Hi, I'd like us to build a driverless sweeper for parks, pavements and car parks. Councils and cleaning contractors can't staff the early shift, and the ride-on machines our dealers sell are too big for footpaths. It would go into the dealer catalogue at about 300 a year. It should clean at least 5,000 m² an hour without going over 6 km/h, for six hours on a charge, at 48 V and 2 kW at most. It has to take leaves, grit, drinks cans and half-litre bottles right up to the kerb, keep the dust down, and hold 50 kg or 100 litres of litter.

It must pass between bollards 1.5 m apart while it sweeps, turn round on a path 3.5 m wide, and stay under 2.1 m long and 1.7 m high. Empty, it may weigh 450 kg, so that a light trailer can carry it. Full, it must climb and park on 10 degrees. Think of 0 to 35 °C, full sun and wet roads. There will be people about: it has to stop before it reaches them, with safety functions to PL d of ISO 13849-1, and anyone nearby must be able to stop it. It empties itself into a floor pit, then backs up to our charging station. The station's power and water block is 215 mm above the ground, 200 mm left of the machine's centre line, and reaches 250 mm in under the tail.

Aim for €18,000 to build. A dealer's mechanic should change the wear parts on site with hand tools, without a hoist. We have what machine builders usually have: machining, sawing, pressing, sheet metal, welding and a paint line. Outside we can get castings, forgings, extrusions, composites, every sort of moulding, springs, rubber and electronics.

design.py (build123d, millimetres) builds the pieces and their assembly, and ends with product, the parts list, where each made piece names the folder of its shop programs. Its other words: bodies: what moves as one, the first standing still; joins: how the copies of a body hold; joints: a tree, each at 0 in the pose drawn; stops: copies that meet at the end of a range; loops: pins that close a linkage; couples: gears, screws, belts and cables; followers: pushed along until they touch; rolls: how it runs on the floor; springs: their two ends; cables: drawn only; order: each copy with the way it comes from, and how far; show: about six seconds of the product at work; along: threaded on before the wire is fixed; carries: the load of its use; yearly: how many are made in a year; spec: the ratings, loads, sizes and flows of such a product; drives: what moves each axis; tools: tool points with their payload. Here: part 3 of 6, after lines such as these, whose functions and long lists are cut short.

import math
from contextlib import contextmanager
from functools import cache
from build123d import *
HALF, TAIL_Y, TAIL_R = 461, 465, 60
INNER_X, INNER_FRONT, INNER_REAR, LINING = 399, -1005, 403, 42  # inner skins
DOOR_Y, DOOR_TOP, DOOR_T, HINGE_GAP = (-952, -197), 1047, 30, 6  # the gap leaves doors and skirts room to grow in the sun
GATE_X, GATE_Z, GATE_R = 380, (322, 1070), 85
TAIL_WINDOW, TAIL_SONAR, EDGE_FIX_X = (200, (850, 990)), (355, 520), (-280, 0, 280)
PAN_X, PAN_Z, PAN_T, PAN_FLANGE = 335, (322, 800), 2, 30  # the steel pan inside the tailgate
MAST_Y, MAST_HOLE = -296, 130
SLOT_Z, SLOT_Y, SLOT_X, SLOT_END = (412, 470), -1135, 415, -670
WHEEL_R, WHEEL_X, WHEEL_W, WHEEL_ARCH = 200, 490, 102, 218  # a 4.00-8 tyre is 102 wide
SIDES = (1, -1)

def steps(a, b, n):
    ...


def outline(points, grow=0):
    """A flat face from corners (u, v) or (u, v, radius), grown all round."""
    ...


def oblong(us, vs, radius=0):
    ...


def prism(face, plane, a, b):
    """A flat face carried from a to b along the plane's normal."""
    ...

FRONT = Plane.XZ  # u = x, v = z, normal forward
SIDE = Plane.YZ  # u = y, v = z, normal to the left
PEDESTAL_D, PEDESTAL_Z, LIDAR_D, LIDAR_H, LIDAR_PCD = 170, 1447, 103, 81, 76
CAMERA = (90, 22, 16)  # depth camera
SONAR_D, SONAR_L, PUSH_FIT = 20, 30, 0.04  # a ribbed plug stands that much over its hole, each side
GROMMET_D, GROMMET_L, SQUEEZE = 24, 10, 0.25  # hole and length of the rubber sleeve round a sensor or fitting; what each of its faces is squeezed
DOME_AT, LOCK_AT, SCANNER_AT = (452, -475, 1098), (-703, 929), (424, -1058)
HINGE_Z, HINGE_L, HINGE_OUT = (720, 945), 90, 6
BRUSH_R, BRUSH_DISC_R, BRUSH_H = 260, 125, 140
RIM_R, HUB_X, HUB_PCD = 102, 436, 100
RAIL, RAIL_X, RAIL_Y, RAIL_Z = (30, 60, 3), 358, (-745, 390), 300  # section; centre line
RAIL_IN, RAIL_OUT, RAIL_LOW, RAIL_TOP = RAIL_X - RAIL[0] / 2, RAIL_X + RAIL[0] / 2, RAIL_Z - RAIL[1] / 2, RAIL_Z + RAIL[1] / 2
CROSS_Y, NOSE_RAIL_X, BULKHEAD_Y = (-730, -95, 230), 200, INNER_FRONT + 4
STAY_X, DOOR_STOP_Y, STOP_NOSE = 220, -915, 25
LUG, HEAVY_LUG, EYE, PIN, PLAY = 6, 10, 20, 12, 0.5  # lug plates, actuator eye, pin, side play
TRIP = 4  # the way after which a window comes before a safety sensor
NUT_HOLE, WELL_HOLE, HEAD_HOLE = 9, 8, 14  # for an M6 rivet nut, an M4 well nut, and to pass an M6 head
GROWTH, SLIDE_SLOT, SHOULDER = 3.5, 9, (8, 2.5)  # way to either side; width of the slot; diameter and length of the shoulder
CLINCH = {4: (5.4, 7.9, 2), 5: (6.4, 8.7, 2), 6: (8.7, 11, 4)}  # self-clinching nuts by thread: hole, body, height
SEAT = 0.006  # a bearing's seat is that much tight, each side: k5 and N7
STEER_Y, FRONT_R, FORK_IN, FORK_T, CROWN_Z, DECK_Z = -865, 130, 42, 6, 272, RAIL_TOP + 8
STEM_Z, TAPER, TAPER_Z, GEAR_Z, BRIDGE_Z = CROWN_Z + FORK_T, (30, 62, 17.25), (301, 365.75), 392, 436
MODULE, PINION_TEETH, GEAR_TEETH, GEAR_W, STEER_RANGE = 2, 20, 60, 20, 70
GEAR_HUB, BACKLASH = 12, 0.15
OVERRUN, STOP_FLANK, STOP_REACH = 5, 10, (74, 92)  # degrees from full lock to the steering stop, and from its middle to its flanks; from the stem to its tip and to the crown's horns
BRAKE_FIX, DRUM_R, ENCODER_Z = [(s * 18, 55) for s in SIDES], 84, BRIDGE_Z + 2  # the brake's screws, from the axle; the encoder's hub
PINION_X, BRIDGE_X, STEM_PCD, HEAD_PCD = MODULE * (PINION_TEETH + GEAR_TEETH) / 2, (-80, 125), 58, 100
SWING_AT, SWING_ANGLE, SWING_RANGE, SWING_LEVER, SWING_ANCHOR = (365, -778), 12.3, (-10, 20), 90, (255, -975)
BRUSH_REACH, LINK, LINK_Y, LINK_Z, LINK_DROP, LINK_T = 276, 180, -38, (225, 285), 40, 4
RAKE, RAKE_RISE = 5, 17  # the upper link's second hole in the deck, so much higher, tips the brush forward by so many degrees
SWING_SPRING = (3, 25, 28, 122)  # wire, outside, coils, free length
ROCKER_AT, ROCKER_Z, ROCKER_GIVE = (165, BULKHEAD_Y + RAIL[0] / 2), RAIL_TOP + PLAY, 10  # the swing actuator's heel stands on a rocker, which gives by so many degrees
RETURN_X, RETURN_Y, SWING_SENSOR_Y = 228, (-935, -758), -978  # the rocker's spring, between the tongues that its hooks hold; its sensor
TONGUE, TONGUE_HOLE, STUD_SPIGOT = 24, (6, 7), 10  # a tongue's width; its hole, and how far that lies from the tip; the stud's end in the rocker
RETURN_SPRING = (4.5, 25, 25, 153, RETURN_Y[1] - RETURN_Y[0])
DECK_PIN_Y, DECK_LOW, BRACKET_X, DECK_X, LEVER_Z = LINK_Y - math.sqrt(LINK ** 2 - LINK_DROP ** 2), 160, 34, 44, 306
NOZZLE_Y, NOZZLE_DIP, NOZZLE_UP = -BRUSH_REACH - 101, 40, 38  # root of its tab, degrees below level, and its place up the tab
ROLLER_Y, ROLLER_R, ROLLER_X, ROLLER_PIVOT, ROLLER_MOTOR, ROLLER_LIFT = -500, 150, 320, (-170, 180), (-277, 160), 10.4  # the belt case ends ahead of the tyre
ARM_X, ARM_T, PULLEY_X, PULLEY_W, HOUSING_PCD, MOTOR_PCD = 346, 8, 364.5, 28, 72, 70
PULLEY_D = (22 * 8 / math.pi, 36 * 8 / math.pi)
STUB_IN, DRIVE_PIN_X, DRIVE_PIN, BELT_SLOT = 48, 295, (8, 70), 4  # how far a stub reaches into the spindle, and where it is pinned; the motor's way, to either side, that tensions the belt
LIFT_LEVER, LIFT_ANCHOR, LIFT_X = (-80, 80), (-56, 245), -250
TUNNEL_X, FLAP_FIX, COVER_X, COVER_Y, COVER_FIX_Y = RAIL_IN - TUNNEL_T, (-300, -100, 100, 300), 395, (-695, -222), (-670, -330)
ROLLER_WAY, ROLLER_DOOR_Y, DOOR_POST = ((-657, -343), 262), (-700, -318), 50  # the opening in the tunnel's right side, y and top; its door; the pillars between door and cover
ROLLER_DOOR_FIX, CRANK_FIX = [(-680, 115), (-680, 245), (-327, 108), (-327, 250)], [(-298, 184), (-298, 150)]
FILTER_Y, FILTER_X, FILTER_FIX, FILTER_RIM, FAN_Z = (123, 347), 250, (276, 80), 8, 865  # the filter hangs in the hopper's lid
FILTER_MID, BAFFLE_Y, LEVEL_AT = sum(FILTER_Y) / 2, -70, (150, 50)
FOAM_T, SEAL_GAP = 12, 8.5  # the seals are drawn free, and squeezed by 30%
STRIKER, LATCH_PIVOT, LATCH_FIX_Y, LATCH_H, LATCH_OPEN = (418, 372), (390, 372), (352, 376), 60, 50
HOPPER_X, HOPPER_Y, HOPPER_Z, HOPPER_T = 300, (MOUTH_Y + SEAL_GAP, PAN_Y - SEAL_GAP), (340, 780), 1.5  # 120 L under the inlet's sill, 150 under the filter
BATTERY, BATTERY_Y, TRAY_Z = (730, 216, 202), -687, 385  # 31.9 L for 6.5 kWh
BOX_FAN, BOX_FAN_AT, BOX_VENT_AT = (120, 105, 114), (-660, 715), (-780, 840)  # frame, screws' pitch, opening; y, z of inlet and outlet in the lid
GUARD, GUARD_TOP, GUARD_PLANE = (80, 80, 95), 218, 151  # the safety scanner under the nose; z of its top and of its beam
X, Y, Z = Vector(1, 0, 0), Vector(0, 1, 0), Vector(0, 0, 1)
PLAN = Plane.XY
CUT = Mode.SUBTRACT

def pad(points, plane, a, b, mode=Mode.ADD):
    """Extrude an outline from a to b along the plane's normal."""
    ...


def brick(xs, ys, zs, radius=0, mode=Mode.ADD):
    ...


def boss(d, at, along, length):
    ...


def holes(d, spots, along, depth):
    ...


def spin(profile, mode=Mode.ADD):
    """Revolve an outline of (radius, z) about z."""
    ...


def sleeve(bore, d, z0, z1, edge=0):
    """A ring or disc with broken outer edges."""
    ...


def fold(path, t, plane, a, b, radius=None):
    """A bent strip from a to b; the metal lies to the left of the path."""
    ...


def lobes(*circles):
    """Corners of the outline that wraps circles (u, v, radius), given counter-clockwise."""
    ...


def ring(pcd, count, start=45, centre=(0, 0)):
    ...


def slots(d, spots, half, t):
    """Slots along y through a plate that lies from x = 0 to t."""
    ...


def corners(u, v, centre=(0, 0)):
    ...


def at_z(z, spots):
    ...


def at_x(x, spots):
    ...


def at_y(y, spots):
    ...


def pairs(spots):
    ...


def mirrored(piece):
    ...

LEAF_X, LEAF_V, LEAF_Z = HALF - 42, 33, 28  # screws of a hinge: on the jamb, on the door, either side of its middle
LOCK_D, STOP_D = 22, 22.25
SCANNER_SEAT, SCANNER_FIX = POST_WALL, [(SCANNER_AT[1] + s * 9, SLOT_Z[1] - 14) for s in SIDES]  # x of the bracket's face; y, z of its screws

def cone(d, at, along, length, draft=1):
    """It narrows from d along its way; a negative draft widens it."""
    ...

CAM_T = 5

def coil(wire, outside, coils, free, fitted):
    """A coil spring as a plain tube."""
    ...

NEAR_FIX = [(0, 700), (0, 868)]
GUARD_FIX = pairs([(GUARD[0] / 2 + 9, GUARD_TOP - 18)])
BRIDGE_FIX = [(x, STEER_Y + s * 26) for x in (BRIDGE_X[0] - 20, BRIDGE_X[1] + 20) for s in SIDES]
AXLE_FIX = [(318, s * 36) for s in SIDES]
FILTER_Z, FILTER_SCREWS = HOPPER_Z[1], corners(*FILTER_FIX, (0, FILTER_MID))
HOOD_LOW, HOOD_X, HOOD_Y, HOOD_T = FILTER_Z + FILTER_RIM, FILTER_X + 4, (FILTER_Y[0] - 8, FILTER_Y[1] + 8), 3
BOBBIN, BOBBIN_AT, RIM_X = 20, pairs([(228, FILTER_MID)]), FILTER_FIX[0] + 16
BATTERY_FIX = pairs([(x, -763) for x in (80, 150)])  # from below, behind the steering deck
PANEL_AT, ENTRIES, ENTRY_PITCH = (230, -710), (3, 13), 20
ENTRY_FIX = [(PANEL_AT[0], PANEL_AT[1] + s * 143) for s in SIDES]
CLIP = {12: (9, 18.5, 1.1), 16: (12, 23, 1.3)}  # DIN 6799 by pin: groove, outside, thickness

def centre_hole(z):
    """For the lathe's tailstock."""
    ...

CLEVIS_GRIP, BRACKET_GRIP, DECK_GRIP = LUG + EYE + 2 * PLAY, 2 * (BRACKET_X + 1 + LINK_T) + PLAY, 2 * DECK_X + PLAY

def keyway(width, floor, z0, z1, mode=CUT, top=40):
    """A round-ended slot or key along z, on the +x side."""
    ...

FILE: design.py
def make_fork_crown():
    """Past full lock one of its two horns lies flat on the steering stop."""
    x, tip, slope = FORK_IN + FORK_T + 4, STOP_REACH[1], math.tan(math.radians(90 - STEER_RANGE - OVERRUN - STOP_FLANK))
    half = [(x, -48, 6), (x, -20, 6), (tip, -8, 4), (tip, tip * slope, 2), (x, x * slope, 6), (x, 48, 6)]
    with BuildPart() as part:
        pad(half + [(-p[0], *p[1:]) for p in half[::-1]], PLAN, CROWN_Z, STEM_Z)
        holes(9, at_z(CROWN_Z, ring(STEM_PCD, 4)), Z, FORK_T)
        holes(20.2, [(0, 0, CROWN_Z)], Z, FORK_T)
    return part.part


def make_fork_leg():
    with BuildPart() as part:
        pad([(-45, CROWN_Z), (-45, 240, 40), (-24, FRONT_R - 23, 22), (24, FRONT_R - 23, 22), (45, 240, 40), (45, CROWN_Z)], SIDE, 0, FORK_T)
        holes(10.5, [(0, 0, FRONT_R)], X, FORK_T)
        holes(8.5, [(0, y, FRONT_R + z) for y, z in BRAKE_FIX], X, FORK_T)
    return part.part


LOCKNUT_Z, HEAD_Z = TAPER_Z[1] + TAPER[2], DECK_Z + 8
STEM_KEY, STEM_TOP = (8, 8.5, GEAR_Z + 3, GEAR_Z + 27), GEAR_Z + 32  # DIN 6885 8 x 7
STEM_PIN, STEM_END = 9.97, BRIDGE_Z + 22  # its end centres the bridge and turns the encoder


def make_stem():
    with BuildPart() as part:
        spin([(0, CROWN_Z + 1), (9.5, CROWN_Z + 1), (10, CROWN_Z + 1.5), (10, STEM_Z), (37.5, STEM_Z), (38, STEM_Z + 0.5), (38, STEM_Z + 11.5), (37.5, STEM_Z + 12), (20, STEM_Z + 12),
              (20, TAPER_Z[0] - 0.5), (19.5, TAPER_Z[0]), (15, TAPER_Z[0]), (15, GEAR_Z - 1), (14, GEAR_Z), (12.49, GEAR_Z), (12.49, STEM_TOP - 1), (11.49, STEM_TOP),
              (STEM_PIN / 2, STEM_TOP), (STEM_PIN / 2, STEM_END - 0.5), (4.5, STEM_END), (0, STEM_END)])
        holes(8, at_z(STEM_Z, ring(STEM_PCD, 4)), Z, 12)
        keyway(*STEM_KEY)
        centre_hole(STEM_END)
    return part.part


def make_headstock():
    low, high, r = TAPER_Z[0] - 8, LOCKNUT_Z, TAPER[1] / 2 - 2 * SEAT
    with BuildPart() as part:
        spin([(r + 0.5, low), (39.5, low), (40, low + 0.5), (40, DECK_Z), (59.5, DECK_Z), (60, DECK_Z + 0.5), (60, HEAD_Z - 0.5), (59.5, HEAD_Z), (40, HEAD_Z), (40, high - 0.5), (39.5, high),
              (r + 0.5, high), (r, high - 0.5), (r, TAPER_Z[1]), (27, TAPER_Z[1]), (27, TAPER_Z[0] + TAPER[2]), (r, TAPER_Z[0] + TAPER[2]), (r, low + 0.5)])
        holes(9, at_z(DECK_Z, ring(HEAD_PCD, 4)), Z, 10)
    return part.part


def gear_face(teeth):
    """Involute teeth of 20 degrees, the first centred on +x."""
    pitch = MODULE * teeth / 2
    base, tip, root = pitch * math.cos(math.radians(20)), pitch + MODULE, pitch - 1.25 * MODULE
    roll = lambda r: math.sqrt(max(r * r / base ** 2 - 1, 0)) - math.acos(min(base / r, 1))
    half = lambda r: math.pi / 2 / teeth - BACKLASH / 2 / pitch + roll(pitch) - roll(r)
    polar = lambda r, a: Vector(r * math.cos(a), r * math.sin(a))
    edges = []
    for k in range(teeth):
        a, step, radii = k * math.tau / teeth, math.tau / teeth, steps(max(base, root), tip, 3)
        edges += [Edge.make_three_point_arc(*(polar(r, a + s * half(r)) for r in radii)) for s in SIDES]
        edges += [Edge.make_line(polar(root, a + s * half(root)), polar(base, a + s * half(root))) for s in SIDES if base > root]
        edges += [Edge.make_three_point_arc(polar(tip, a - half(tip)), polar(tip, a), polar(tip, a + half(tip))),
                  Edge.make_three_point_arc(polar(root, a + half(root)), polar(root, a + step / 2), polar(root, a + step - half(root)))]
    return Face(Wire(edges))


GEAR_BORE, PINION_BORE = (25, 8, 15.8, 44), (14, 5, 9.3, 28)  # bore, keyway's width and reach, hub


def gear(teeth, bore, width, reach, hub):
    with BuildPart() as part:
        extrude(gear_face(teeth), GEAR_W, Z)
        sleeve(0, hub, GEAR_W, GEAR_W + GEAR_HUB)
        holes(bore, [(0, 0, 0)], Z, GEAR_W + GEAR_HUB)
        brick((0, reach), (-width / 2, width / 2), (0, GEAR_W + GEAR_HUB), 0, CUT)
        holes(6, [(0, 0, GEAR_W + GEAR_HUB / 2)], Y, hub)
    return part.part


def make_steering_gear():
    return gear(GEAR_TEETH, *GEAR_BORE)


def make_steering_pinion():
    return gear(PINION_TEETH, *PINION_BORE)


SERVO_FIX, ENCODER_FIX = ring(70, 4, centre=(PINION_X, 0)), [(0, s * 31) for s in SIDES]


def make_steering_bridge():
    """It is centred on the stem by a bush and holds the motor's pilot, so that one plate sets the gears' centres."""
    (x0, x1), t = BRIDGE_X, 4
    with BuildPart() as part:
        fold([(x1 + 32, DECK_Z + t), (x1, DECK_Z + t), (x1, BRIDGE_Z), (x0, BRIDGE_Z), (x0, DECK_Z + t), (x0 - 32, DECK_Z + t)], t, FRONT, -40, 40)
        holes(6.6, [(x, y - STEER_Y, DECK_Z) for x, y in BRIDGE_FIX], Z, t)
        holes(50.1, [(PINION_X, 0, BRIDGE_Z)], -Z, t)
        holes(12, [(0, 0, BRIDGE_Z)], -Z, t)
        holes(5.5, at_z(BRIDGE_Z, SERVO_FIX), -Z, t)
        holes(4, at_z(BRIDGE_Z, ENCODER_FIX), -Z, t)
    return part.part


def make_front_axle():
    """It ends short of the fork, so that its screws clamp spacers and inner rings to its shoulders."""
    end = FORK_IN - 0.2
    with BuildPart() as part:
        half = [(12.5, 21), (10 + SEAT, 21), (10 + SEAT, end - 0.5), (9.5, end)]
        spin([(0, -end), *[(r, -z) for r, z in half[::-1]], *half, (0, end)])
        for s in SIDES:
            holes(10, [(0, 0, s * end)], Z * -s, 21)
    return part.part


# ---------------------------------------------------------------- side brush, about its swing axis with the arm toward -y
SWING_TUBE = (RAIL_LOW + 1, RAIL_TOP - 2.5)  # a shim of 0.5, 1 or 1.5 takes up what rail and welds stray
GEARBOX_FIX, GEARBOX_Z, BRUSH_PCD = corners(28, 30, (0, -BRUSH_REACH)), DECK_LOW + 4, 80


def make_swing_tube():
    z0, z1 = SWING_TUBE
    with BuildPart() as part:
        spin([(9, z0 + 0.5), (9.5, z0), (17.5, z0), (18, z0 + 0.5), (18, z1 - 0.5), (17.5, z1), (9.5, z1), (9, z1 - 0.5)])
    return part.part


def make_swing_bracket():
    x = BRACKET_X
    with BuildPart() as part:
        fold([(x, LINK_Y - 14), (x, -18), (-x, -18), (-x, LINK_Y - 14)], 4, PLAN, LINK_Z[0] - 15, LEVER_Z + 6)
        holes(PIN + 0.1, [(-x, LINK_Y, z) for z in LINK_Z], X, 2 * x)
    return part.part


def make_swing_lever():
    with BuildPart() as part:
        pad([(25, -18), (25, 25, 24), (-30, 25, 30), (-SWING_LEVER - 12, 11, 11), (-SWING_LEVER - 12, -12, 11), (-50, -18)], PLAN, -LUG / 2, LUG / 2)
        pad([(-14, -19), (14, -19), (14, -9), (-14, -9)], PLAN, -LUG / 2, LUG / 2, CUT)
        holes(36.3, [(0, 0, -LUG / 2)], Z, LUG)
        holes(PIN + 0.2, [(-SWING_LEVER, 0, -LUG / 2)], Z, LUG)
    return part.part


def make_swing_rocker():
    """It carries the swing actuator's heel. Its spring holds it against the steering deck; a blow from ahead turns it toward the bulkhead, and its window comes over the sensor."""
    (x, y), (u, v), w, r = ROCKER_AT, SWING_ANCHOR, TONGUE / 2, 14
    stop = Vector(NOSE_RAIL_X + RAIL[0] / 2 - x, BULKHEAD_Y - y).rotate(Axis.Z, ROCKER_GIVE)
    front = lambda at: (at, y - r + (stop.Y + r) * (at - x) / stop.X)
    deck, tip, window = STEER_Y - 90, RETURN_Y[0], SWING_SENSOR_Y + TRIP
    with BuildPart() as part:
        pad([(*front(x - r), 11), (*front(u + 13), 8), (u + 13, v + 13, 10), (RETURN_X + w + 3, v + 13, 3), (RETURN_X + w, tip, 2),
             (RETURN_X - w, tip, 2), (RETURN_X - w, deck, 3), (x + 12, deck, 8), (x - r, y + 10, 10)], PLAN, -LUG / 2, LUG / 2)
        brick((RETURN_X - 9, RETURN_X + 8), (window, window + 15), (-LUG / 2, LUG / 2), 3, CUT)
        for d, at in ((18, ROCKER_AT), (STUD_SPIGOT + 0.2, SWING_ANCHOR), (TONGUE_HOLE[0], (RETURN_X, tip - TONGUE_HOLE[1]))):
            holes(d, [(*at, -LUG / 2)], Z, LUG)
    return part.part


def make_return_spring():
    return coil(*RETURN_SPRING)


def swing_pins(s):
    """Where the swing actuator is pinned to the rocker and to the lever, in plan."""
    return Vector(s * SWING_ANCHOR[0], SWING_ANCHOR[1]), Vector(s * SWING_AT[0], SWING_AT[1]) - X.rotate(Axis.Z, s * SWING_ANGLE) * s * SWING_LEVER


SWING_COLLARS = ROCKER_Z + LUG - CLEVIS_GRIP, LEVER_Z - LUG / 2  # z where the spring's posts begin, at the heel and at the lever

SWING_FITTED = round(math.hypot((swing_pins(1)[1] - swing_pins(1)[0]).length, SWING_COLLARS[0] - SWING_COLLARS[1]) - PIN, 2)


def make_swing_spring():
    return coil(*SWING_SPRING, SWING_FITTED)


def make_lift_link():
    """Two cheeks and the web that ties them; the pins lie at y = 0 and -LINK."""
    x, web = BRACKET_X + 1 + LINK_T, (85, 115)
    with BuildPart() as part:
        fold([(x, 0), (x, 26), (-x, 26), (-x, 0)], LINK_T, FRONT, *web)
        for s in SIDES:
            pad(oblong((-LINK - 12, 12), (-12, 12), 12), SIDE, *sorted((s * x, s * (x - LINK_T))))
        holes(PIN + 2, [(-x, y, 0) for y in (0, -LINK)], X, 2 * x)
    return part.part


DECK_T, DECK_TOP, DECK_Y = 4, 217, (-BRUSH_REACH - 62, DECK_PIN_Y + 16)


def make_brush_deck():
    (front, rear), x, z = DECK_Y, DECK_X - DECK_T, DECK_LOW
    with BuildPart() as part:
        fold([(front, DECK_TOP), (front, z), (rear - 30, z)], DECK_T, SIDE, -x, x)
        holes(30, [(0, -BRUSH_REACH, z)], Z, DECK_T)
        holes(6.6, at_z(z, GEARBOX_FIX), Z, DECK_T)
    return part.part


def make_deck_cheek():
    """Pinned in the second hole, the brush sweeps with its leading edge alone."""
    (front, rear), ear = DECK_Y, LINK_Z[1] - LINK_DROP + RAKE_RISE + 14
    reach = math.sqrt(LINK ** 2 - (LINK_DROP - RAKE_RISE) ** 2)
    raked = Vector(0, LINK_Y - reach - DECK_PIN_Y, LINK_Z[1] - LINK_Z[0] + RAKE_RISE).rotate(Axis.X, -RAKE)
    with BuildPart() as part:
        pad([(front, DECK_LOW, 8), (front, DECK_TOP), (DECK_PIN_Y - 42, DECK_TOP, 10), (DECK_PIN_Y - 12, ear, 14), (rear, ear, 14), (rear, DECK_LOW, 14)], SIDE, 0, DECK_T)
        holes(PIN + 0.1, [(0, DECK_PIN_Y, z - LINK_DROP) for z in LINK_Z] + [raked + Vector(0, DECK_PIN_Y, LINK_Z[0] - LINK_DROP)], X, DECK_T)
    return part.part


TAB_WAY, NOZZLE_WAY = Z.rotate(Axis.X, NOZZLE_DIP), -Y.rotate(Axis.X, NOZZLE_DIP)
NOZZLE_AT = Vector(0, NOZZLE_Y, DECK_LOW - 3) + TAB_WAY * NOZZLE_UP


def make_brush_guard():
    z, top = DECK_LOW - 3, NOZZLE_AT + TAB_WAY * 14
    with BuildPart() as part:
        pad(lobes((0, -BRUSH_REACH - 5, 92), (0, -BRUSH_REACH + 12, 92)), PLAN, z, DECK_LOW)
        fold([(top.Y, top.Z), (NOZZLE_Y, z), (NOZZLE_Y + 40, z)], 3, SIDE, -14, 14)
        holes(30, [(0, -BRUSH_REACH, z)], Z, 3)
        holes(6.6, at_z(z, GEARBOX_FIX), Z, 3)
        holes(8.5, [NOZZLE_AT], -NOZZLE_WAY, 3)
    return part.part


HUB_Z, HUB_KEYWAY = (BRUSH_H - 20, BRUSH_H + 10), (6, 12.8)


def make_brush_hub():
    z0, z1 = HUB_Z
    with BuildPart() as part:
        spin([(10, z0), (19.3, z0), (19.9, z0 + 0.6), (19.9, BRUSH_H), (49.5, BRUSH_H), (50, BRUSH_H + 0.5), (50, z1 - 0.5), (49.5, z1), (10.5, z1), (10, z1 - 0.5)])
        brick((0, HUB_KEYWAY[1]), (-HUB_KEYWAY[0] / 2, HUB_KEYWAY[0] / 2), HUB_Z, 0, CUT)
        holes(6, at_z(BRUSH_H, ring(BRUSH_PCD, 3, 60)), Z, 10)
    return part.part


# ---------------------------------------------------------------- roller, whose round pieces have z along the machine's x
ROLLER_AT, HOUSING_X, SPINDLE_D, CASE_T = (ROLLER_Y, ROLLER_R), ARM_X + 0.5, 30, 1.5
CASE_X = ARM_X + ARM_T
HOUSING_SEAT, HOUSING_FACE = CASE_X + CASE_T, HOUSING_X + 14
IDLER_SHIFT = ARM_T - CASE_T  # the idler's bearing stands so much further out
STUB_KEY, MOTOR_FIX = (8, 8.5, PULLEY_X + 3, PULLEY_X + 23), ring(MOTOR_PCD, 4, 0, ROLLER_MOTOR)


def housing_holes(d, t):
    holes(58.2, [(0, *ROLLER_AT)], X, t)
    holes(d, at_x(0, ring(HOUSING_PCD, 3, 0, ROLLER_AT)), X, t)


def make_drive_arm():
    with BuildPart() as part:
        pad(lobes((*ROLLER_AT, 46), (*ROLLER_MOTOR, 49), (*ROLLER_PIVOT, 27), (*ROLLER_MOTOR, 49)), SIDE, 0, ARM_T)
        slots(40.3, [ROLLER_MOTOR], BELT_SLOT, ARM_T)
        slots(6.6, MOTOR_FIX, BELT_SLOT, ARM_T)
        holes(30.3, [(0, *ROLLER_PIVOT)], X, ARM_T)
        housing_holes(5, ARM_T)
    return part.part


def make_idler_crank():
    with BuildPart() as part:
        pad(lobes(*[(*at, 12) for at in CRANK_FIX], (*ROLLER_PIVOT, 27)), SIDE, 0, ARM_T)
        holes(30.3, [(0, *ROLLER_PIVOT)], X, ARM_T)
        holes(8, at_x(0, CRANK_FIX), X, ARM_T)
    return part.part


def make_idler_arm():
    """It comes off its crank with bearing and stub."""
    with BuildPart() as part:
        pad(lobes((*ROLLER_AT, 46), *[(*at, 12) for at in CRANK_FIX[::-1]]), SIDE, 0, ARM_T)
        holes(8.5, at_x(0, CRANK_FIX), X, ARM_T)
        housing_holes(5, ARM_T)
    return part.part


def make_torque_bar():
    x = ARM_X + ARM_T
    with BuildPart() as part:
        sleeve(0, 30, -x, x)
        for s in SIDES:
            holes(8, [(0, 0, s * x)], Z * -s, 25)
    return part.part


def make_lift_lever():
    with BuildPart() as part:
        pad(lobes((0, 0, 25), (*LIFT_LEVER, 12)), SIDE, 0, LUG)
        holes(30.3, [(0, 0, 0)], X, LUG)
        holes(PIN + 0.2, [(0, *LIFT_LEVER)], X, LUG)
    return part.part


def make_bearing_housing():
    x, face = HOUSING_X, HOUSING_SEAT
    with BuildPart() as part:
        spin([(24, x), (28.5, x), (29, x + 0.5), (29, face), (41.5, face), (42, face + 0.5), (42, HOUSING_FACE - 0.5), (41.5, HOUSING_FACE), (20, HOUSING_FACE), (20, x + 12), (23.5 - SEAT, x + 12), (23.5 - SEAT, x + 0.5)])
        holes(5.5, at_z(face, ring(HOUSING_PCD, 3, 0)), Z, HOUSING_FACE - face)
    return part.part


def make_roller_spindle():
    """It keeps both stubs in line, and the brush slides onto it."""
    with BuildPart() as part:
        sleeve(0, SPINDLE_D, -ROLLER_X, ROLLER_X)
        for s in SIDES:
            holes(20, [(0, 0, s * ROLLER_X)], Z * -s, STUB_IN + 4)
        holes(DRIVE_PIN[0], [(0, -SPINDLE_D / 2, DRIVE_PIN_X)], Y, SPINDLE_D)
    return part.part


def stub_profile(shoulder, *end):
    x = ROLLER_X - STUB_IN
    return [(0, x), (9, x), (9.98, x + 1), (9.98, shoulder), *end]


STUB_END, IDLER_SEAT = PULLEY_X + PULLEY_W - 1, HOUSING_X + IDLER_SHIFT
DRIVE_STUB = stub_profile(ROLLER_X, (SPINDLE_D / 2, ROLLER_X), (SPINDLE_D / 2, HOUSING_X), (12.5 + SEAT, HOUSING_X),
                          (12.5 + SEAT, PULLEY_X - 4), (12.49, PULLEY_X - 3.9), (12.49, STUB_END - 1), (11.5, STUB_END), (0, STUB_END))
IDLER_STUB = stub_profile(ROLLER_X + 1, (17.5, ROLLER_X + 1), (17.5, ROLLER_X + 9), (SPINDLE_D / 2, ROLLER_X + 12), (SPINDLE_D / 2, IDLER_SEAT), (12.5 + SEAT, IDLER_SEAT),
                          (12.5 + SEAT, IDLER_SEAT + 13), (11.5, IDLER_SEAT + 14), (0, IDLER_SEAT + 14))


def make_drive_stub():
    with BuildPart() as part:
        spin(DRIVE_STUB)
        holes(DRIVE_PIN[0], [(0, -10, DRIVE_PIN_X)], Y, 20)
        keyway(*STUB_KEY)
    return part.part


def make_idler_stub():
    """It slips into the spindle, and its collar keeps the brush on."""
    with BuildPart() as part:
        spin(IDLER_STUB)
    return part.part


CASE_RIM = COVER_X - 1.5
CASE_ENDS = [(*ROLLER_MOTOR, MOTOR_PCD / 2 + BELT_SLOT + 8), (*ROLLER_AT, PULLEY_D[1] / 2 + 7)]  # y, z and radius inside the band


def case_outline(grow):
    return lobes(*[(y, z, r + grow) for y, z, r in CASE_ENDS])


def make_belt_case():
    """It lies on the arm, under the housing and the motor's screws, and stays on when the belt is changed; the left cover is its lid."""
    with BuildPart() as part:
        pad(case_outline(2 * CASE_T), SIDE, 0, CASE_T)
        housing_holes(5.5, CASE_T)
        slots(24, [ROLLER_MOTOR], BELT_SLOT, CASE_T)
        slots(6.6, MOTOR_FIX, BELT_SLOT, CASE_T)
    return part.part


def make_case_band():
    with BuildPart() as part:
        pad(case_outline(CASE_T), SIDE, HOUSING_SEAT, CASE_RIM)
        pad(case_outline(0), SIDE, HOUSING_SEAT, CASE_RIM, CUT)
    return part.part


# ---------------------------------------------------------------- bought: fasteners and bearings
HEADS = {"ISO4762": lambda d: ({4: 7, 5: 8.5, 6: 10, 8: 13, 10: 16}[d], d), "ISO7380": lambda d: ({3: 5.7, 4: 7.6, 5: 9.5, 6: 10.5, 8: 14, 10: 17.5}[d], 0.55 * d), "TAPPING": lambda d: (1.9 * d, 0.83 * d)}
FLATS = {6: (10, 4), 8: (13, 5.3), 10: (16, 6.4), 12: (18, 7.5)}


def hexagon(flats, z0, z1):
    pad(ring(flats / math.cos(math.pi / 6), 6, 0), PLAN, z0, z1)


def make_screw(kind, d, length):
    with BuildPart() as part:
        if kind == "ISO4017":
            hexagon(FLATS[d][0], 0, FLATS[d][1])
        elif kind != "ISO4026":
            head, k = HEADS[kind](d)
            spin([(0, 0), (head / 2, 0), (head / 2, k * (0.9 if kind == "ISO4762" else 0.25)), (head * (0.45 if kind == "ISO4762" else 0.3), k), (0, k)])
        tip = 0.8 * d if kind == "TAPPING" else 0.5
        spin([(0, -length), (d * 0.1 if kind == "TAPPING" else d / 2 - tip, -length), (d / 2, tip - length), (d / 2, 0), (0, 0)])
        if kind in ("ISO4762", "ISO7380"):
            pad(ring(d * (0.9 if kind == "ISO4762" else 0.7), 6, 0), PLAN, k / 2, k, CUT)
    return part.part


def make_ring(bore, d, length):
    with BuildPart() as part:
        sleeve(bore, d, 0, length)
    return part.part


def make_race(bore, d, width, outer):
    """One ring of a sealed ball bearing; the inner one carries the row of balls."""
    r, gap = (3 * bore + d) / 8, 0.05 * outer
    track = [(r + gap, 0), (r + gap, width / 4 - gap), (r + 4 + gap, width / 4 - gap), (r + 4 + gap, 0.75 * width + gap), (r + gap, 0.75 * width + gap), (r + gap, width)]
    with BuildPart() as part:
        spin([*track, *[((d if outer else bore) / 2, z) for z in (width, 0)]])
    return part.part


def make_clinch_nut(d):
    hole, body, height = CLINCH[d]
    with BuildPart() as part:
        spin([(d / 2, -0.9), (hole / 2, -0.9), (hole / 2, 0), (body / 2, 0), (body / 2, height), (d / 2, height)])
    return part.part


def make_clinch_stud():
    with BuildPart() as part:
        spin([(0, 0), (2, 0), (2, 11.6), (1.6, 12), (0, 12)])
    return part.part


def make_shoulder_screw(length):
    """ISO 7379, 12 across; its shoulder stands on z = 0."""
    with BuildPart() as part:
        spin([(0, -16), (4.5, -16), (5, -15.5), (5, 0), (5.98, 0), (5.98, length), (9, length), (9, length + 8), (8, length + 9), (0, length + 9)])
        pad(ring(7, 6, 0), PLAN, length + 4, length + 9, CUT)
    return part.part


def make_door_pillar():
    """Its shoulder stands on z = 0."""
    with BuildPart() as part:
        hexagon(10, 0, DOOR_POST)
        spin([(0, -10), (2.5, -10), (3, -9.5), (3, 0), (0, 0)])
        holes(6, [(0, 0, DOOR_POST)], -Z, 14)
    return part.part


def make_sliding_screw():
    """DIN 923; its head stands on z = 0."""
    r, h = SHOULDER[0] / 2, SHOULDER[1]
    with BuildPart() as part:
        spin([(0, -h - 9), (2.5, -h - 9), (3, -h - 8.5), (3, -h), (r, -h), (r, 0), (6.5, 0), (6.5, 2.5), (5.9, 3.1), (0, 3.1)])
        brick((-7, 7), (-0.8, 0.8), (1.5, 3.1), 0, CUT)
    return part.part


def make_grommet():
    """It is drawn free."""
    with BuildPart() as part:
        sleeve(SONAR_D - 2 * SQUEEZE, GROMMET_D + 2 * SQUEEZE, -GROMMET_L, 0, 0.5)
    return part.part


def make_well_nut():
    """Drawn free and without its thin flange"""
    with BuildPart() as part:
        sleeve(4, WELL_HOLE + 2 * SQUEEZE, -12, 0, 0.5)
    return part.part


def make_cord_grip(height):
    """Its foot sticks on z = 0, and its tie goes round a cable along x."""
    with BuildPart() as part:
        brick((-6, 6), (-8, 8), (0, 2), 2)
        brick((-2.5, 2.5), (-2.5, 2.5), (2, height))
        boss(11, (-2.5, 0, height), X, 5)
        holes(8.4, [(-2.5, 0, height)], X, 5)
    return part.part


def make_cable_bush(d):
    """Its flange stands on z = 0."""
    with BuildPart() as part:
        spin([(d / 2 - 2, -3), (d / 2 + SQUEEZE, -3), (d / 2 + SQUEEZE, 0), (d / 2 + 2, 0), (d / 2 + 2, 2), (d / 2 - 2, 2)])
    return part.part


def make_nut(d, flats, height):
    with BuildPart() as part:
        hexagon(flats, 0, height)
        holes(d, [(0, 0, 0)], Z, height)
    return part.part


def make_rivet_nut():
    """Its flange stands on z = 0."""
    with BuildPart() as part:
        spin([(3, 1), (6.5, 1), (6.5, 0), (NUT_HOLE / 2, 0), (NUT_HOLE / 2, -13), (3, -13)])
    return part.part


def make_clip(pin):
    groove, d, t = CLIP[pin]
    with BuildPart() as part:
        sleeve(groove, d, 0, t)
        pad([(0, -0.42 * groove), (d, -0.42 * groove), (d, 0.42 * groove), (0, 0.42 * groove)], PLAN, 0, t, CUT)
    return part.part


def make_flanged_bush():
    with BuildPart() as part:
        spin([(8, -11), (9, -11), (9, 0), (12, 0), (12, 0.95), (8, 0.95)])
    return part.part


def make_key(width, height, length):
    with BuildPart() as part:
        keyway(width, 0, 0, length, Mode.ADD, height)
    return part.part


def make_taper_cone():
    with BuildPart() as part:
        spin([(14.99, 0), (26, 0), (26, 2), (22, TAPER[2]), (14.99, TAPER[2])])
    return part.part


def make_taper_cup():
    with BuildPart() as part:
        spin([(26.1, 2), (31, 2), (31, TAPER[2]), (22.1, TAPER[2])])
    return part.part


def make_locknut():
    with BuildPart() as part:
        sleeve(30, 45, 0, 7, 1)
        for x, y in ring(45, 4, 0):
            brick((x - 2.5, x + 2.5), (y - 2.5, y + 2.5), (0, 7), 0, CUT)
    return part.part


# ---------------------------------------------------------------- bought: wheels and drives
def make_tyre():
    with BuildPart() as part:
        spin([(RIM_R, WHEEL_X - WHEEL_W + 6), (140, WHEEL_X - WHEEL_W, 150), (WHEEL_R, WHEEL_X - WHEEL_W + 3, 16), (WHEEL_R, WHEEL_X - 3, 16), (140, WHEEL_X, 150), (RIM_R, WHEEL_X - 6)])
    return part.part


def make_rim():
    x0, x1 = WHEEL_X - WHEEL_W + 6, WHEEL_X - 4
    with BuildPart() as part:
        spin([(30.2, HUB_X), (RIM_R - 12, HUB_X), (RIM_R - 4, x0), (RIM_R, x0), (RIM_R, x1, 1), (RIM_R - 6, x1, 2), (RIM_R - 12, HUB_X + 20, 8), (70, HUB_X + 5, 8), (30.2, HUB_X + 5)])
        holes(13, at_z(HUB_X, ring(HUB_PCD, 4)), Z, 10)
    return part.part


def make_half_shaft():
    with BuildPart() as part:
        spin([(0, 300), (15, 300), (15, HUB_X - 16), (66, HUB_X - 16), (66, HUB_X), (30, HUB_X), (30, HUB_X + 22, 6), (14, HUB_X + 30, 10), (0, HUB_X + 30)])
        holes(12, at_z(HUB_X - 16, ring(HUB_PCD, 4)), Z, 16)
    return part.part


TRACTION_MOTOR = (-55, 118, WHEEL_R - 10)


def make_transaxle():
    x, y, z = TRACTION_MOTOR
    with BuildPart() as part:
        boss(56, (-HUB_X + 17, 0, WHEEL_R), X, 2 * HUB_X - 34)
        pad(lobes((0, WHEEL_R, 78), (y, z, 66)), SIDE, x, -x)
        boss(124, TRACTION_MOTOR, -X, 170)
        boss(104, (x - 170, y, z), -X, 50)  # brake and encoder
        brick((x - 191, x - 179), (y + 45, y + 180), (z - 4, z + 4), 3)  # the brake's hand release, reached from behind
        brick((x - 110, x - 50), (y - 25, y + 25), (z, z + 74), 5)
        for s in SIDES:
            brick((s * 298, s * 362), (-50, 50), (WHEEL_R + 12, RAIL_LOW - 8), 8)
            holes(30.1, [(s * 299, 0, WHEEL_R)], X * s, 200)
        holes(10, at_z(RAIL_LOW - 8, pairs(AXLE_FIX)), -Z, 24)
    return part.part


def make_front_wheel():
    half = [(20, 21), (23.5 - SEAT, 21), (23.5 - SEAT, 35), (32, 35), (38, 6, 4), (DRUM_R, 6, 3), (DRUM_R, 35), (96, 35)]
    with BuildPart() as part:
        spin(half + [(p[0], -p[1], *p[2:]) for p in half[::-1]])
    return part.part


def make_front_tyre():
    with BuildPart() as part:
        spin([(96, -35), (FRONT_R, -35, 16), (FRONT_R, 35, 16), (96, 35)])
    return part.part


def make_front_brake():
    """Back plate, shoes and the hand release's lever, drawn as one"""
    with BuildPart() as part:
        spin([(13.5, 38), (42, 38), (42, 10), (DRUM_R - 0.5, 10), (DRUM_R - 0.5, 36), (DRUM_R + 4, 36), (DRUM_R + 4, FORK_IN), (13.5, FORK_IN)])
        brick((5 - FRONT_R, -DRUM_R), (-7, 7), (FORK_IN - 4, FORK_IN), 3)
        holes(8, at_z(FORK_IN, BRAKE_FIX), -Z, 14)
    return part.part


def make_steering_motor():
    with BuildPart() as part:
        brick((-30, 30), (-30, 30), (0, 66), 5)
        sleeve(0, 50, -3, 0)
        brick((-29, 29), (-29, 29), (66, 174), 9)
        holes(5, at_z(0, ring(70, 4)), Z, 12)
        holes(14.1, [(0, 0, -3)], Z, 24)
    return part.part


def motor_shaft(d, tip, root, key, tapped=0):
    """A gearmotor's output, with its key on +x: (width, reach, from, to)."""
    with BuildPart() as part:
        sleeve(0, d, *sorted((tip, root)), 0.5)
        keyway(key[0], 0, key[2], key[3], Mode.ADD, key[1])
        if tapped:
            holes(tapped, [(0, 0, tip)], Z * math.copysign(1, root - tip), 22)
    return part.part


def make_steering_shaft():
    return motor_shaft(14, GEAR_Z - BRIDGE_Z + 0.2, 20, (4.98, 9, GEAR_Z - BRIDGE_Z + 2, -14), 5)


def make_encoder():
    """Its hub carries it; a spring strip with two feet keeps it from turning."""
    with BuildPart() as part:
        sleeve(0, 46, 12, 44, 1)
        for s in SIDES:
            fold([(s * 37, 0), (s * 25, 0), (s * 25, 12), (s * 14, 12)][::-s], 0.6, SIDE, -7, 7)
        holes(4.5, at_z(0, ENCODER_FIX), Z, 1)
        holes(14.1, [(0, 0, 12)], Z, 17)
    return part.part


def make_encoder_hub():
    with BuildPart() as part:
        spin([(5, 0), (10, 0), (10, 9), (7, 9), (7, 26), (0, 26), (0, 23), (5, 23)])
        holes(4, [(0, 0, 4.5)], -X, 10)
    return part.part


@cache
def make_left_brush_motor():
    z = GEARBOX_Z
    with BuildPart() as part:
        brick((-35.5, 35.5), (-41, 41), (z, z + 56), 3)
        brick((-40, 44), (-46, 20), (z + 57.5, z + 116), 16)
        brick((-35.5, 35.5), (-41, 34), (z + 56, z + 112), 12)
        spin([(0, z + 116), (30, z + 116), (28, z + 121), (16, z + 121), (15, z + 125), (0, z + 125)])
        boss(62, (-40, -10, z + 88), -X, 14)
        pad(oblong((-41, 21), (z + 57, z + 119), 10), SIDE, -124, -54)
        holes(6, [(x, y + BRUSH_REACH, z) for x, y in GEARBOX_FIX], Z, 14)
        holes(20.1, [(0, 0, z)], Z, 31)
    return part.part


def make_right_brush_motor():
    return mirrored(make_left_brush_motor())


def make_brush_shaft():
    with BuildPart() as part:
        add(motor_shaft(20, HUB_Z[0] + 0.5, GEARBOX_Z + 30, (5.98, 12.5, HUB_Z[0] + 3, HUB_Z[1] - 2), 8))
        sleeve(19, 26, HUB_Z[1], GEARBOX_Z - 0.5)
    return part.part


def make_side_brush():
    """Its bristle is drawn as a solid cone"""
    r, z = BRUSH_DISC_R, BRUSH_H
    with BuildPart() as part:
        spin([(20, z), (r, z, 3), (r, z - 16), (BRUSH_R, 0), (BRUSH_R - 62, 0), (r - 34, z - 18), (20, z - 18)])
        holes(6.6, at_z(z, ring(BRUSH_PCD, 3, 60)), -Z, 18)
    return part.part


def make_roller_brush():
    """A tube with three hubs, end discs that shield the stubs' slots, a slot for the drive pin, and eight rows of bristle, which are drawn solid"""
    x, r, (d, length) = ROLLER_X, SPINDLE_D / 2 + 0.2, DRIVE_PIN
    with BuildPart() as part:
        half = [(55, x - 3), (100, x - 3), (100, x), (r + 1, x), (r, x - 1), (r, x - 50), (49, x - 50), (49, 10), (r, 10)]
        spin(half + [(u, -z) for u, z in half[::-1]])
        for a in steps(22.5, 337.5, 8):
            pad([ring(104, 1, a - 6)[0], ring(2 * ROLLER_R, 1, a - 5)[0], ring(2 * ROLLER_R, 1, a)[0], ring(2 * ROLLER_R, 1, a + 5)[0], ring(104, 1, a + 6)[0]], PLAN, 4 - x, x - 4)
        brick((-d / 2 - 0.2, d / 2 + 0.2), (-length / 2 - 2, length / 2 + 2), (DRIVE_PIN_X - d / 2 - 0.2, x), 0, CUT)
    return part.part


def make_roller_motor():
    with BuildPart() as part:
        spin([(0, -240), (38, -240), (45, -232), (45, -82), (40, -82), (40, 0), (20, 0), (20, 4), (0, 4)])
        holes(6, at_z(0, ring(MOTOR_PCD, 4, 0)), -Z, 14)
        holes(16.1, [(0, 0, 4)], -Z, 25)
    return part.part


def make_roller_shaft():
    return motor_shaft(15.98, STUB_END - ARM_X, -20, (4.98, 10, PULLEY_X + 1 - ARM_X, STUB_END - 2 - ARM_X))


def make_pulley(d, bore, key, reach, flanged):
    """Drawn to the belt's pitch line, without its teeth"""
    r, w = d / 2, PULLEY_W
    with BuildPart() as part:
        rim = [(r + 2, 0), (r + 2, 1.5), (r, 3), (r, w - 3), (r + 2, w - 1.5), (r + 2, w)] if flanged else [(r - 1, 0), (r, 1), (r, w - 1), (r - 1, w)]
        spin([(bore / 2, 0), *rim, (bore / 2, w)])
        brick((0, reach), (-key / 2, key / 2), (0, w), 0, CUT)
        holes(6, [(0, 0, w / 2)], Y, d)
    return part.part


def make_belt():
    wheels = [(*ROLLER_MOTOR, PULLEY_D[0] / 2), (*ROLLER_AT, PULLEY_D[1] / 2)]
    with BuildPart() as part:
        pad(lobes(*[(y, z, r + 2.5) for y, z, r in wheels]), SIDE, PULLEY_X + 4, PULLEY_X + PULLEY_W - 4)
        pad(lobes(*wheels), SIDE, PULLEY_X + 4, PULLEY_X + PULLEY_W - 4, CUT)
    return part.part


SMALL_RAM, HOPPER_RAM, GATE_RAM = (150, 24, 14, 28, 78), (450, 38, 25, 48, 130), (500, 38, 20, 48, 130)  # closed length, tube, rod, motor, motor's length


def eye(r):
    boss(2 * r, (-EYE / 2, 0, 0), X, EYE)


def make_ram_case(closed, d, rod_d, motor, length):
    """A screw actuator along z from its rear eye; the motor lies on +y."""
    r, off = max(rod_d / 2, 10), (d + motor) / 2 + 1
    with BuildPart() as part:
        eye(r)
        brick((-EYE / 2, EYE / 2), (-7, 7), (0, r + 10))
        pad(lobes((0, 0, d / 2 + 1), (0, off, motor / 2 + 1)), PLAN, r + 9, r + 31)
        boss(d, (0, 0, r + 31), Z, closed - 2 * r - 46)
        boss(motor, (0, off, r + 31), Z, length - 22)
        holes(rod_d + 0.1, [(0, 0, r + 14)], Z, closed)
        holes(PIN + 0.1, [(-EYE / 2, 0, 0)], X, EYE)
    return part.part


def make_ram_rod(closed, d, rod_d, motor, length, slot=0):
    """Its eye is the origin; a slot runs on outward from there."""
    r = max(rod_d / 2, 10)
    around = lambda radius: oblong((-radius, radius), (-radius, slot + radius), radius)
    with BuildPart() as part:
        pad(around(r), SIDE, -EYE / 2, EYE / 2)
        boss(rod_d, (0, 0, -r - 6), -Z, closed - 2 * r - 21)
        brick((-rod_d * 0.35, rod_d * 0.35), (-rod_d * 0.35, rod_d * 0.35), (-r - 6, 0))
        pad(around(PIN / 2 + 0.05), SIDE, -EYE / 2, EYE / 2, CUT)
    return part.part


# ---------------------------------------------------------------- bought: hinges and locks; a hinge has x outward and y toward the jamb
DOOR_OPEN = 110


def dog(a, b, z0, z1, mode=Mode.ADD):
    """A sector of the knuckle, which ends the hinge's swing."""
    add(Solid.revolve(outline(oblong((3, 6 + (mode == CUT) / 10), (z0, z1))).moved(FRONT.location), b - a, Axis.Z).rotate(Axis.Z, a), mode=mode)


def make_hinge_leaf():
    x, h = LEAF_X - HALF - HINGE_OUT, HINGE_L / 2
    with BuildPart() as part:
        brick((x - 9, -6.2), (0, 2), (-h, h))
        for s in SIDES:
            brick((-7, 0), (0, 2), (s * h / 2, s * h))
            sleeve(0, 12, *sorted((s * h / 2, s * h)))
        sleeve(0, 6, -h, h)
        dog(90, 130, h / 2 - 4, h / 2)
        holes(6.6, [(x, 0, s * LEAF_Z) for s in SIDES], Y, 2)
    return part.part


def make_hinge_flap():
    x, h = -HINGE_OUT - DOOR_T - 1, HINGE_L / 2
    with BuildPart() as part:
        pad([(-6.2, -2.6), (-6.2, -0.6), (x - 2, -0.6), (x - 2, -LEAF_V - 10), (x, -LEAF_V - 10), (x, -2.6)], PLAN, -h, h)
        brick((-7, 0), (-2.6, -0.6), (0.3 - h / 2, h / 2 - 0.3))
        sleeve(0, 12, 0.3 - h / 2, h / 2 - 0.3)
        holes(6.1, [(0, 0, -h)], Z, HINGE_L)
        dog(90 - DOOR_OPEN, 135, h / 2 - 4.3, h / 2, CUT)
        holes(6.6, [(x, -LEAF_V, s * LEAF_Z) for s in SIDES], -X, 2)
    return part.part


LOCK_L = HALF - INNER_X + 1
SQUARE_END = 0.2 - LOCK_L - CAM_T


def make_lock_body():
    with BuildPart() as part:
        spin([(8, -3), (8, -LOCK_L + 2), (LOCK_D / 2, -LOCK_L + 2), (LOCK_D / 2, 0), (18, 0), (17, 2.5), (13, 2.5), (9.5, 0.5), (9.5, -3)])
    return part.part


def make_lock_plug():
    with BuildPart() as part:
        spin([(0, -LOCK_L), (9, -LOCK_L), (9, -LOCK_L + 1.8), (7.95, -LOCK_L + 1.8), (7.95, -2.9), (9.3, -2.9), (9.3, 0), (0, 0)])
        brick((-4, 4), (-4, 4), (SQUARE_END, -LOCK_L), 0.6)
        brick((-1, 1), (-5, 5), (-4, 0), 0, CUT)
        holes(5, [(0, 0, SQUARE_END)], Z, 12)
    return part.part


# ---------------------------------------------------------------- bought: sensors, electrics, air and water
def make_lidar():
    r = LIDAR_D / 2
    with BuildPart() as part:
        spin([(0, 0), (r, 0), (r, 7), (r - 1, 8), (r - 1, LIDAR_H - 12), (0, LIDAR_H - 12)])
        holes(5, at_z(0, ring(LIDAR_PCD, 3, -90)), Z, 10)
    return part.part


def make_lidar_cap():
    with BuildPart() as part:
        spin([(0, LIDAR_H - 12), (LIDAR_D / 2, LIDAR_H - 12), (LIDAR_D / 2, LIDAR_H - 2, 2), (0, LIDAR_H)])
    return part.part


def make_camera():
    with BuildPart() as part:
        pad(oblong((-CAMERA[0] / 2, CAMERA[0] / 2), (-CAMERA[1] / 2, CAMERA[1] / 2), 8), PLAN, -CAMERA[2], 0)
        holes(11, [(x, 0, 0) for x in (-30, 0, 30)], -Z, 1.5)
    return part.part


def make_sonar():
    with BuildPart() as part:
        spin([(0, -SONAR_L), (SONAR_D / 2, -SONAR_L, 1), (SONAR_D / 2, 0, 1), (7, 0), (7, -1.5), (0, -1.5)])
    return part.part


def make_dome_camera():
    with BuildPart() as part:
        spin([(0, -SONAR_L), (SONAR_D / 2, -SONAR_L, 1), (SONAR_D / 2, 2.5), (19, 2.5), (18, 5), (11, 5), (8, 9, 6), (0, 10)])
    return part.part


def make_marker():
    with BuildPart() as part:
        sleeve(0, SONAR_D, -SONAR_L, 0)
        pad(oblong((-20, 20), (-17, 17), 8), PLAN, 0, 9)
        fillet(part.edges().group_by(Axis.Z)[-1], 4)
    return part.part


SCANNER_FOOT = SCANNER_AT[0] - SCANNER_SEAT


def make_scanner():
    """It hangs from z = 0, where its lead leaves; its foot faces -x."""
    fix = [(y - SCANNER_AT[1], z - SLOT_Z[1]) for y, z in SCANNER_FIX]
    with BuildPart() as part:
        spin([(0, 9), (6, 9, 1), (6, -1), (23, -1), (23, -20), (0, -20)])
        brick((-SCANNER_FOOT, 0), (-15, 15), (-20, -7), 2)
        holes(4.5, at_x(-SCANNER_FOOT, fix), X, 60)
        holes(8, at_x(6 - SCANNER_FOOT, fix), X, 60)
    return part.part


def make_scanner_dome():
    with BuildPart() as part:
        spin([(0, -20), (22, -20), (18, -45, 9), (0, -45)])
    return part.part


def make_guard_scanner():
    """It hangs upside down from z = 0, with its back on y = 0; its beam passes under the bumper and over the brushes."""
    (w, d, h), base = GUARD, GUARD_TOP - GUARD_PLANE - 17
    with BuildPart() as part:
        brick((-w / 2, w / 2), (-d, 0), (-base, 0), 6)
        add(cone(w - 4, (0, -d / 2, -base), -Z, h - base, 12))
        pad(oblong((-w / 2 - 18, w / 2 + 18), (-30, -6), 4), FRONT, 0, 4)
        holes(5.5, [(x, 0, z - GUARD_TOP) for x, z in GUARD_FIX], -Y, 4)
    return part.part


def make_near_sensor():
    with BuildPart() as part:
        pad(oblong((-62, 62), (682, 888), 55), FRONT, -INNER_FRONT - 1, -INNER_FRONT + 45)
        fillet(part.edges().group_by(Axis.Y)[0], 26)
        holes(4, at_y(INNER_FRONT + 1, NEAR_FIX), -Y, 10)
        holes(30, [(0, INNER_FRONT - 45, 845)], Y, 3)
    return part.part


def make_display():
    with BuildPart() as part:
        brick((-135, 135), (35, 140), (-16, 0), 3)
    return part.part


def make_stop_button():
    with BuildPart() as part:
        spin([(0, -40), (10, -40), (10, -14), (11, -14), (11, 0), (15, 0), (15, 10), (10, 10), (10, 16), (20, 16), (20, 26, 6), (0, 29)])
    return part.part


def make_release_button():
    with BuildPart() as part:
        spin([(0, -40), (10, -40), (10, -14), (11, -14), (11, 0), (15, 0), (15, 10, 2), (11.5, 10), (11.5, 8), (0, 8)])
    return part.part


def make_box_filter(height):
    """An open frame with slats; the fan's is deeper, and its wheel is left out"""
    side_length, pitch, opening = BOX_FAN
    with BuildPart() as part:
        brick((-side_length / 2, side_length / 2), (-side_length / 2, side_length / 2), (0, height), 5)
        holes(opening, [(0, 0, 0)], Z, height - 3)
        for v in steps(-40, 40, 9):
            reach = math.sqrt((opening / 2 - 3) ** 2 - (abs(v) + 3.5) ** 2)
            brick((-reach, reach), (v - 3.5, v + 3.5), (height - 3, height), 0, CUT)
        holes(4.5, at_z(0, corners(pitch / 2, pitch / 2)), Z, 3)
        holes(9, at_z(3, corners(pitch / 2, pitch / 2)), Z, height)
    return part.part


def make_cased(length, width, height, fins=0):
    """An electrical unit with two ears and a keyed socket on its +y side."""
    with BuildPart() as part:
        brick((-length / 2, length / 2), (-width / 2, width / 2), (0, height), 4)
        brick((-length / 2 - 13, length / 2 + 13), (-10, 10), (0, 3), 4)
        holes(4.5, [(s * (length / 2 + 7), 0, 0) for s in SIDES], Z, 3)
        for k in range(fins):
            y = (k + 0.5) * width / 2 / fins
            brick((-length / 2, length / 2), (-y - 1.5, -y + 1.5), (height - 8, height), 0, CUT)
        brick((-length / 4, length / 4), (2, width / 2 - 4), (height, height + 8), 2)
    return part.part


def make_cable_entry():
    """A split frame of slit grommets: each cable passes uncut, with its plug on."""
    with BuildPart() as part:
        brick((-33, 33), (-151, 151), (0, 3), 6)
        brick((-26.5, 26.5), (-129.5, 129.5), (-10, 0), 6)
        with Locations((0, 0, 9)), GridLocations(ENTRY_PITCH, ENTRY_PITCH, *ENTRIES):
            Cylinder(6, 12)
        holes(4.5, [(0, y - PANEL_AT[1], 0) for _, y in ENTRY_FIX], Z, 3)
    return part.part


BATTERY_INSERTS = [(x, y - BATTERY_Y, 0) for x, y in BATTERY_FIX]


def make_battery():
    (x, y, z) = BATTERY
    with BuildPart() as part:
        brick((-x / 2, x / 2), (-y / 2, y / 2), (0, z), 8)
        fillet(part.faces().sort_by(Axis.Z)[0].edges(), 3)
        holes(6, BATTERY_INSERTS, Z, 12)
        brick((-90, -20), (-y / 2 - 14, -y / 2), (z - 34, z - 4))  # terminals
    return part.part


def make_filter():
    z, (y0, y1) = HOOD_LOW, FILTER_Y
    with BuildPart() as part:
        brick((-RIM_X, RIM_X), (y0 - 16, y1 + 16), (FILTER_Z, z), 8)
        brick((-FILTER_X, FILTER_X), FILTER_Y, (z - 66, z))
        brick((10 - FILTER_X, FILTER_X - 10), (y0 + 8, y1 - 8), (z - 66, z), 0, CUT)
        pleats = [(x, z - 64 + 60 * (k % 2)) for k, x in enumerate(steps(8 - FILTER_X, FILTER_X - 8, 41))]
        pad(pleats + [(x, v + 4) for x, v in pleats[::-1]], FRONT, 6 - y1, -y0 - 6)
        holes(7, at_z(FILTER_Z, FILTER_SCREWS), Z, FILTER_RIM)
    return part.part


FAN_OUTLET = TAIL_Y - 5 - FILTER_MID  # its pipe ends at the tail panel's louvre


def make_fan():
    with BuildPart() as part:
        brick((-96, 96), (-96, 96), (0, 3), 10)
        spin([(0, 3), (100, 3, 6), (100, 78, 6), (45, 78), (45, 125, 8), (0, 125)])
        brick((0, FAN_OUTLET), (-72, -10), (8, 72))
        holes(116, [(0, 0, 0)], Z, 68)
        brick((0, FAN_OUTLET), (-69, -13), (11, 68), 0, CUT)
        holes(4.5, at_z(0, corners(86, 86)), Z, 3)
    return part.part


def make_round_unit(d, length, reach):
    """A motor that lies on a foot with two ears."""
    with BuildPart() as part:
        brick((-reach - 7, reach + 7), (-14, 14), (0, 3), 5)
        brick((-20, 20), (-14, 14), (3, d / 2))
        boss(d, (-length / 2, 0, d / 2 + 4), X, length)
        holes(4.5, [(s * reach, 0, 0) for s in SIDES], Z, 3)
    return part.part


def make_nozzle():
    with BuildPart() as part:
        hexagon(17, 0, 8)
        spin([(0, -9), (4, -9), (4, 0), (8, 0), (8, 8), (11, 10), (11, 20), (5, 26), (0, 26)])
    return part.part


RAIL_PLUG = (4, 8, 2)  # cap, depth in the tube, wall

def make_rail_plug():
    """It covers a side rail's sawn rear end"""
    (w, h, wall), (cap, depth, skin) = RAIL, RAIL_PLUG
    section = lambda inset, r: oblong((inset - w / 2, w / 2 - inset), (inset - h / 2, h / 2 - inset), r)
    with BuildPart() as part:
        pad(section(0, 1.5 * wall), FRONT, -cap, 0)
        fillet(part.edges().group_by(Axis.Y)[-1], cap / 2)
        pad(section(wall - PUSH_FIT, wall), FRONT, 0, depth)
        pad(section(wall + skin, 1), FRONT, 0, depth, CUT)
    return part.part


def make_plug(d, head, height, depth):
    with BuildPart() as part:
        spin([(0, -depth), (d / 2, -depth, 1), (d / 2, 0), (head / 2, 0), (head / 2, height, 2), (0, height)])
    return part.part


def make_hopper_seal():
    """Its clip is pushed on the hopper's edge; the tailgate squeezes its sponge."""
    (z0, z1), x, y = HOPPER_Z, HOPPER_X, HOPPER_Y[1]
    rim = lambda grow: outline(oblong((-x, x), (z0, z1), 3), grow)
    with BuildPart() as part:
        add(prism(rim(6) - rim(-6 - HOPPER_T), FRONT, -y - FOAM_T, 10 - y))
        add(prism(rim(-SQUEEZE) - rim(SQUEEZE - HOPPER_T), FRONT, -y, 10 - y), mode=CUT)
    return part.part


def make_mast_collar():
    """It keeps the rain on the roof out of the mast's passage."""
    with BuildPart() as part:
        sleeve(MAST_HOLE - 8, MAST_HOLE + 2 * SQUEEZE, -25, 15, 1)
    return part.part


def make_hopper_pad():
    with BuildPart() as part:
        brick((-30, 30), (-10, 10), (0, HOPPER_Z[0] - RAIL_TOP), 3)
    return part.part


def make_bobbin():
    with BuildPart() as part:
        sleeve(0, BOBBIN, 0, BOBBIN)
        holes(6, [(0, 0, 0), (0, 0, BOBBIN - 7)], Z, 7)
    return part.part


EDGE_Y, EDGE_Z = TAIL_Y - DOOR_T / 2, GATE_Z[0] - 1


def make_safety_edge():
    """A hollow rubber profile under the tailgate, which stands out to the rear."""
    with BuildPart() as part:
        pad([(EDGE_Y - 15, EDGE_Z), (EDGE_Y - 15, EDGE_Z - 42, 16), (EDGE_Y + 40, EDGE_Z - 42, 19), (EDGE_Y + 40, EDGE_Z, 19)], SIDE, -350, 350)
        pad(oblong((EDGE_Y - 11, EDGE_Y + 36), (EDGE_Z - 38, EDGE_Z - 5), 13), SIDE, -346, 346, CUT)
        brick((-346, 346), (EDGE_Y - 12, EDGE_Y + 12), (EDGE_Z - 5, EDGE_Z - 14))
        holes(6.6, [(x, EDGE_Y, EDGE_Z) for x in EDGE_FIX_X], -Z, 5)
        holes(12, [(x, EDGE_Y, EDGE_Z - 5) for x in EDGE_FIX_X], -Z, 40)
    return part.part


LATCH_X, HOOK_X = (RAIL_IN + 2, RAIL_OUT - 2), (PAN_X + 3, RAIL_IN + 1)


@cache
def make_left_latch():
    z = RAIL_TOP + 1
    with BuildPart() as part:
        pad(oblong((LATCH_FIX_Y[0] - 24, LATCH_PIVOT[0] + 12), (z, z + LATCH_H), 4), SIDE, *LATCH_X)
        holes(6.6, [(RAIL_X, y, z) for y in LATCH_FIX_Y], Z, LATCH_H)
        holes(12.1, [(LATCH_X[0], *LATCH_PIVOT)], X, 20)
    return part.part


def make_right_latch():
    return mirrored(make_left_latch())


@cache
def make_left_hook():
    """Its slanted tip draws the striker in."""
    (y, z), (u, v) = LATCH_PIVOT, STRIKER
    with BuildPart() as part:
        pad([(y - 11, z - 11, 10), (y + 14, z - 11, 6), (u - 9, v + 7, 3), (u + 6, v + 7, 5), (u + 6, v - 1, 3), (u + 9, v - 20, 1), (u + 12, v - 20, 1), (u + 15, v - 8, 20), (u + 15, v + 18, 12), (y - 11, v + 18, 14)], SIDE, *HOOK_X)
        boss(12, (HOOK_X[1], y, z), X, 20)
    return part.part


def make_right_hook():
    return mirrored(make_left_hook())


def make_buffer():
    """A cap on the door stop's nose, whose end lies on z = 0."""
    u, v = HEAVY_LUG / 2, STOP_NOSE / 2
    with BuildPart() as part:
        brick((-u - 2, u + 2), (-v - 2, v + 2), (-26, 3), 2)
        brick((SQUEEZE - u, u - SQUEEZE), (SQUEEZE - v, v - SQUEEZE), (-26, 0), 0, CUT)
    return part.part

# ---------------------------------------------------------------- where the copies go, in the order of assembly
PLACES, BODIES, JOINS, STEPS = {}, {"frame": []}, [], [[]]
JOINTS, LOOPS, DRIVES, STOPS, SPRINGS, FOLLOWERS = [], [], [], [], [], []
HERE = Location()


def spot(at, z=Z, x=None):
    return Plane(at, x_dir=x, z_dir=z).location


def point(place, at=(0, 0, 0)):
    return (place * Pos(at)).position


def heading(place, along=Z):
    return point(place, along) - place.position


def listed(v):
    return [round(c, 9) for c in v]


def step(names, way):
    """way: one move or a list of moves, from the piece's place outward."""
    entry = {"put": names}
    moves = way if isinstance(way, list) else [way]
    if len(moves) > 1:
        entry["path"] = [listed(move) for move in moves]
    elif way is not None:
        entry.update({"from": listed(moves[0].normalized()), "travel": round(moves[0].length)})
    STEPS[-1].append(entry)


def copies(name, places, body="frame", **joins):
    """Register copies of a piece; each keyword is a kind of join, with the copy or copies that it joins them to."""
    first = len(PLACES.setdefault(name, []))
    PLACES[name] += places if isinstance(places, list) else [places]
    names = [f"{name}-{k + 1}" for k in range(first, len(PLACES[name]))]
    BODIES.setdefault(body, []).extend(names)
    JOINS.extend([mine, other, kind] for kind, others in joins.items() for mine in names for other in (others if isinstance(others, list) else [others]))
    return names
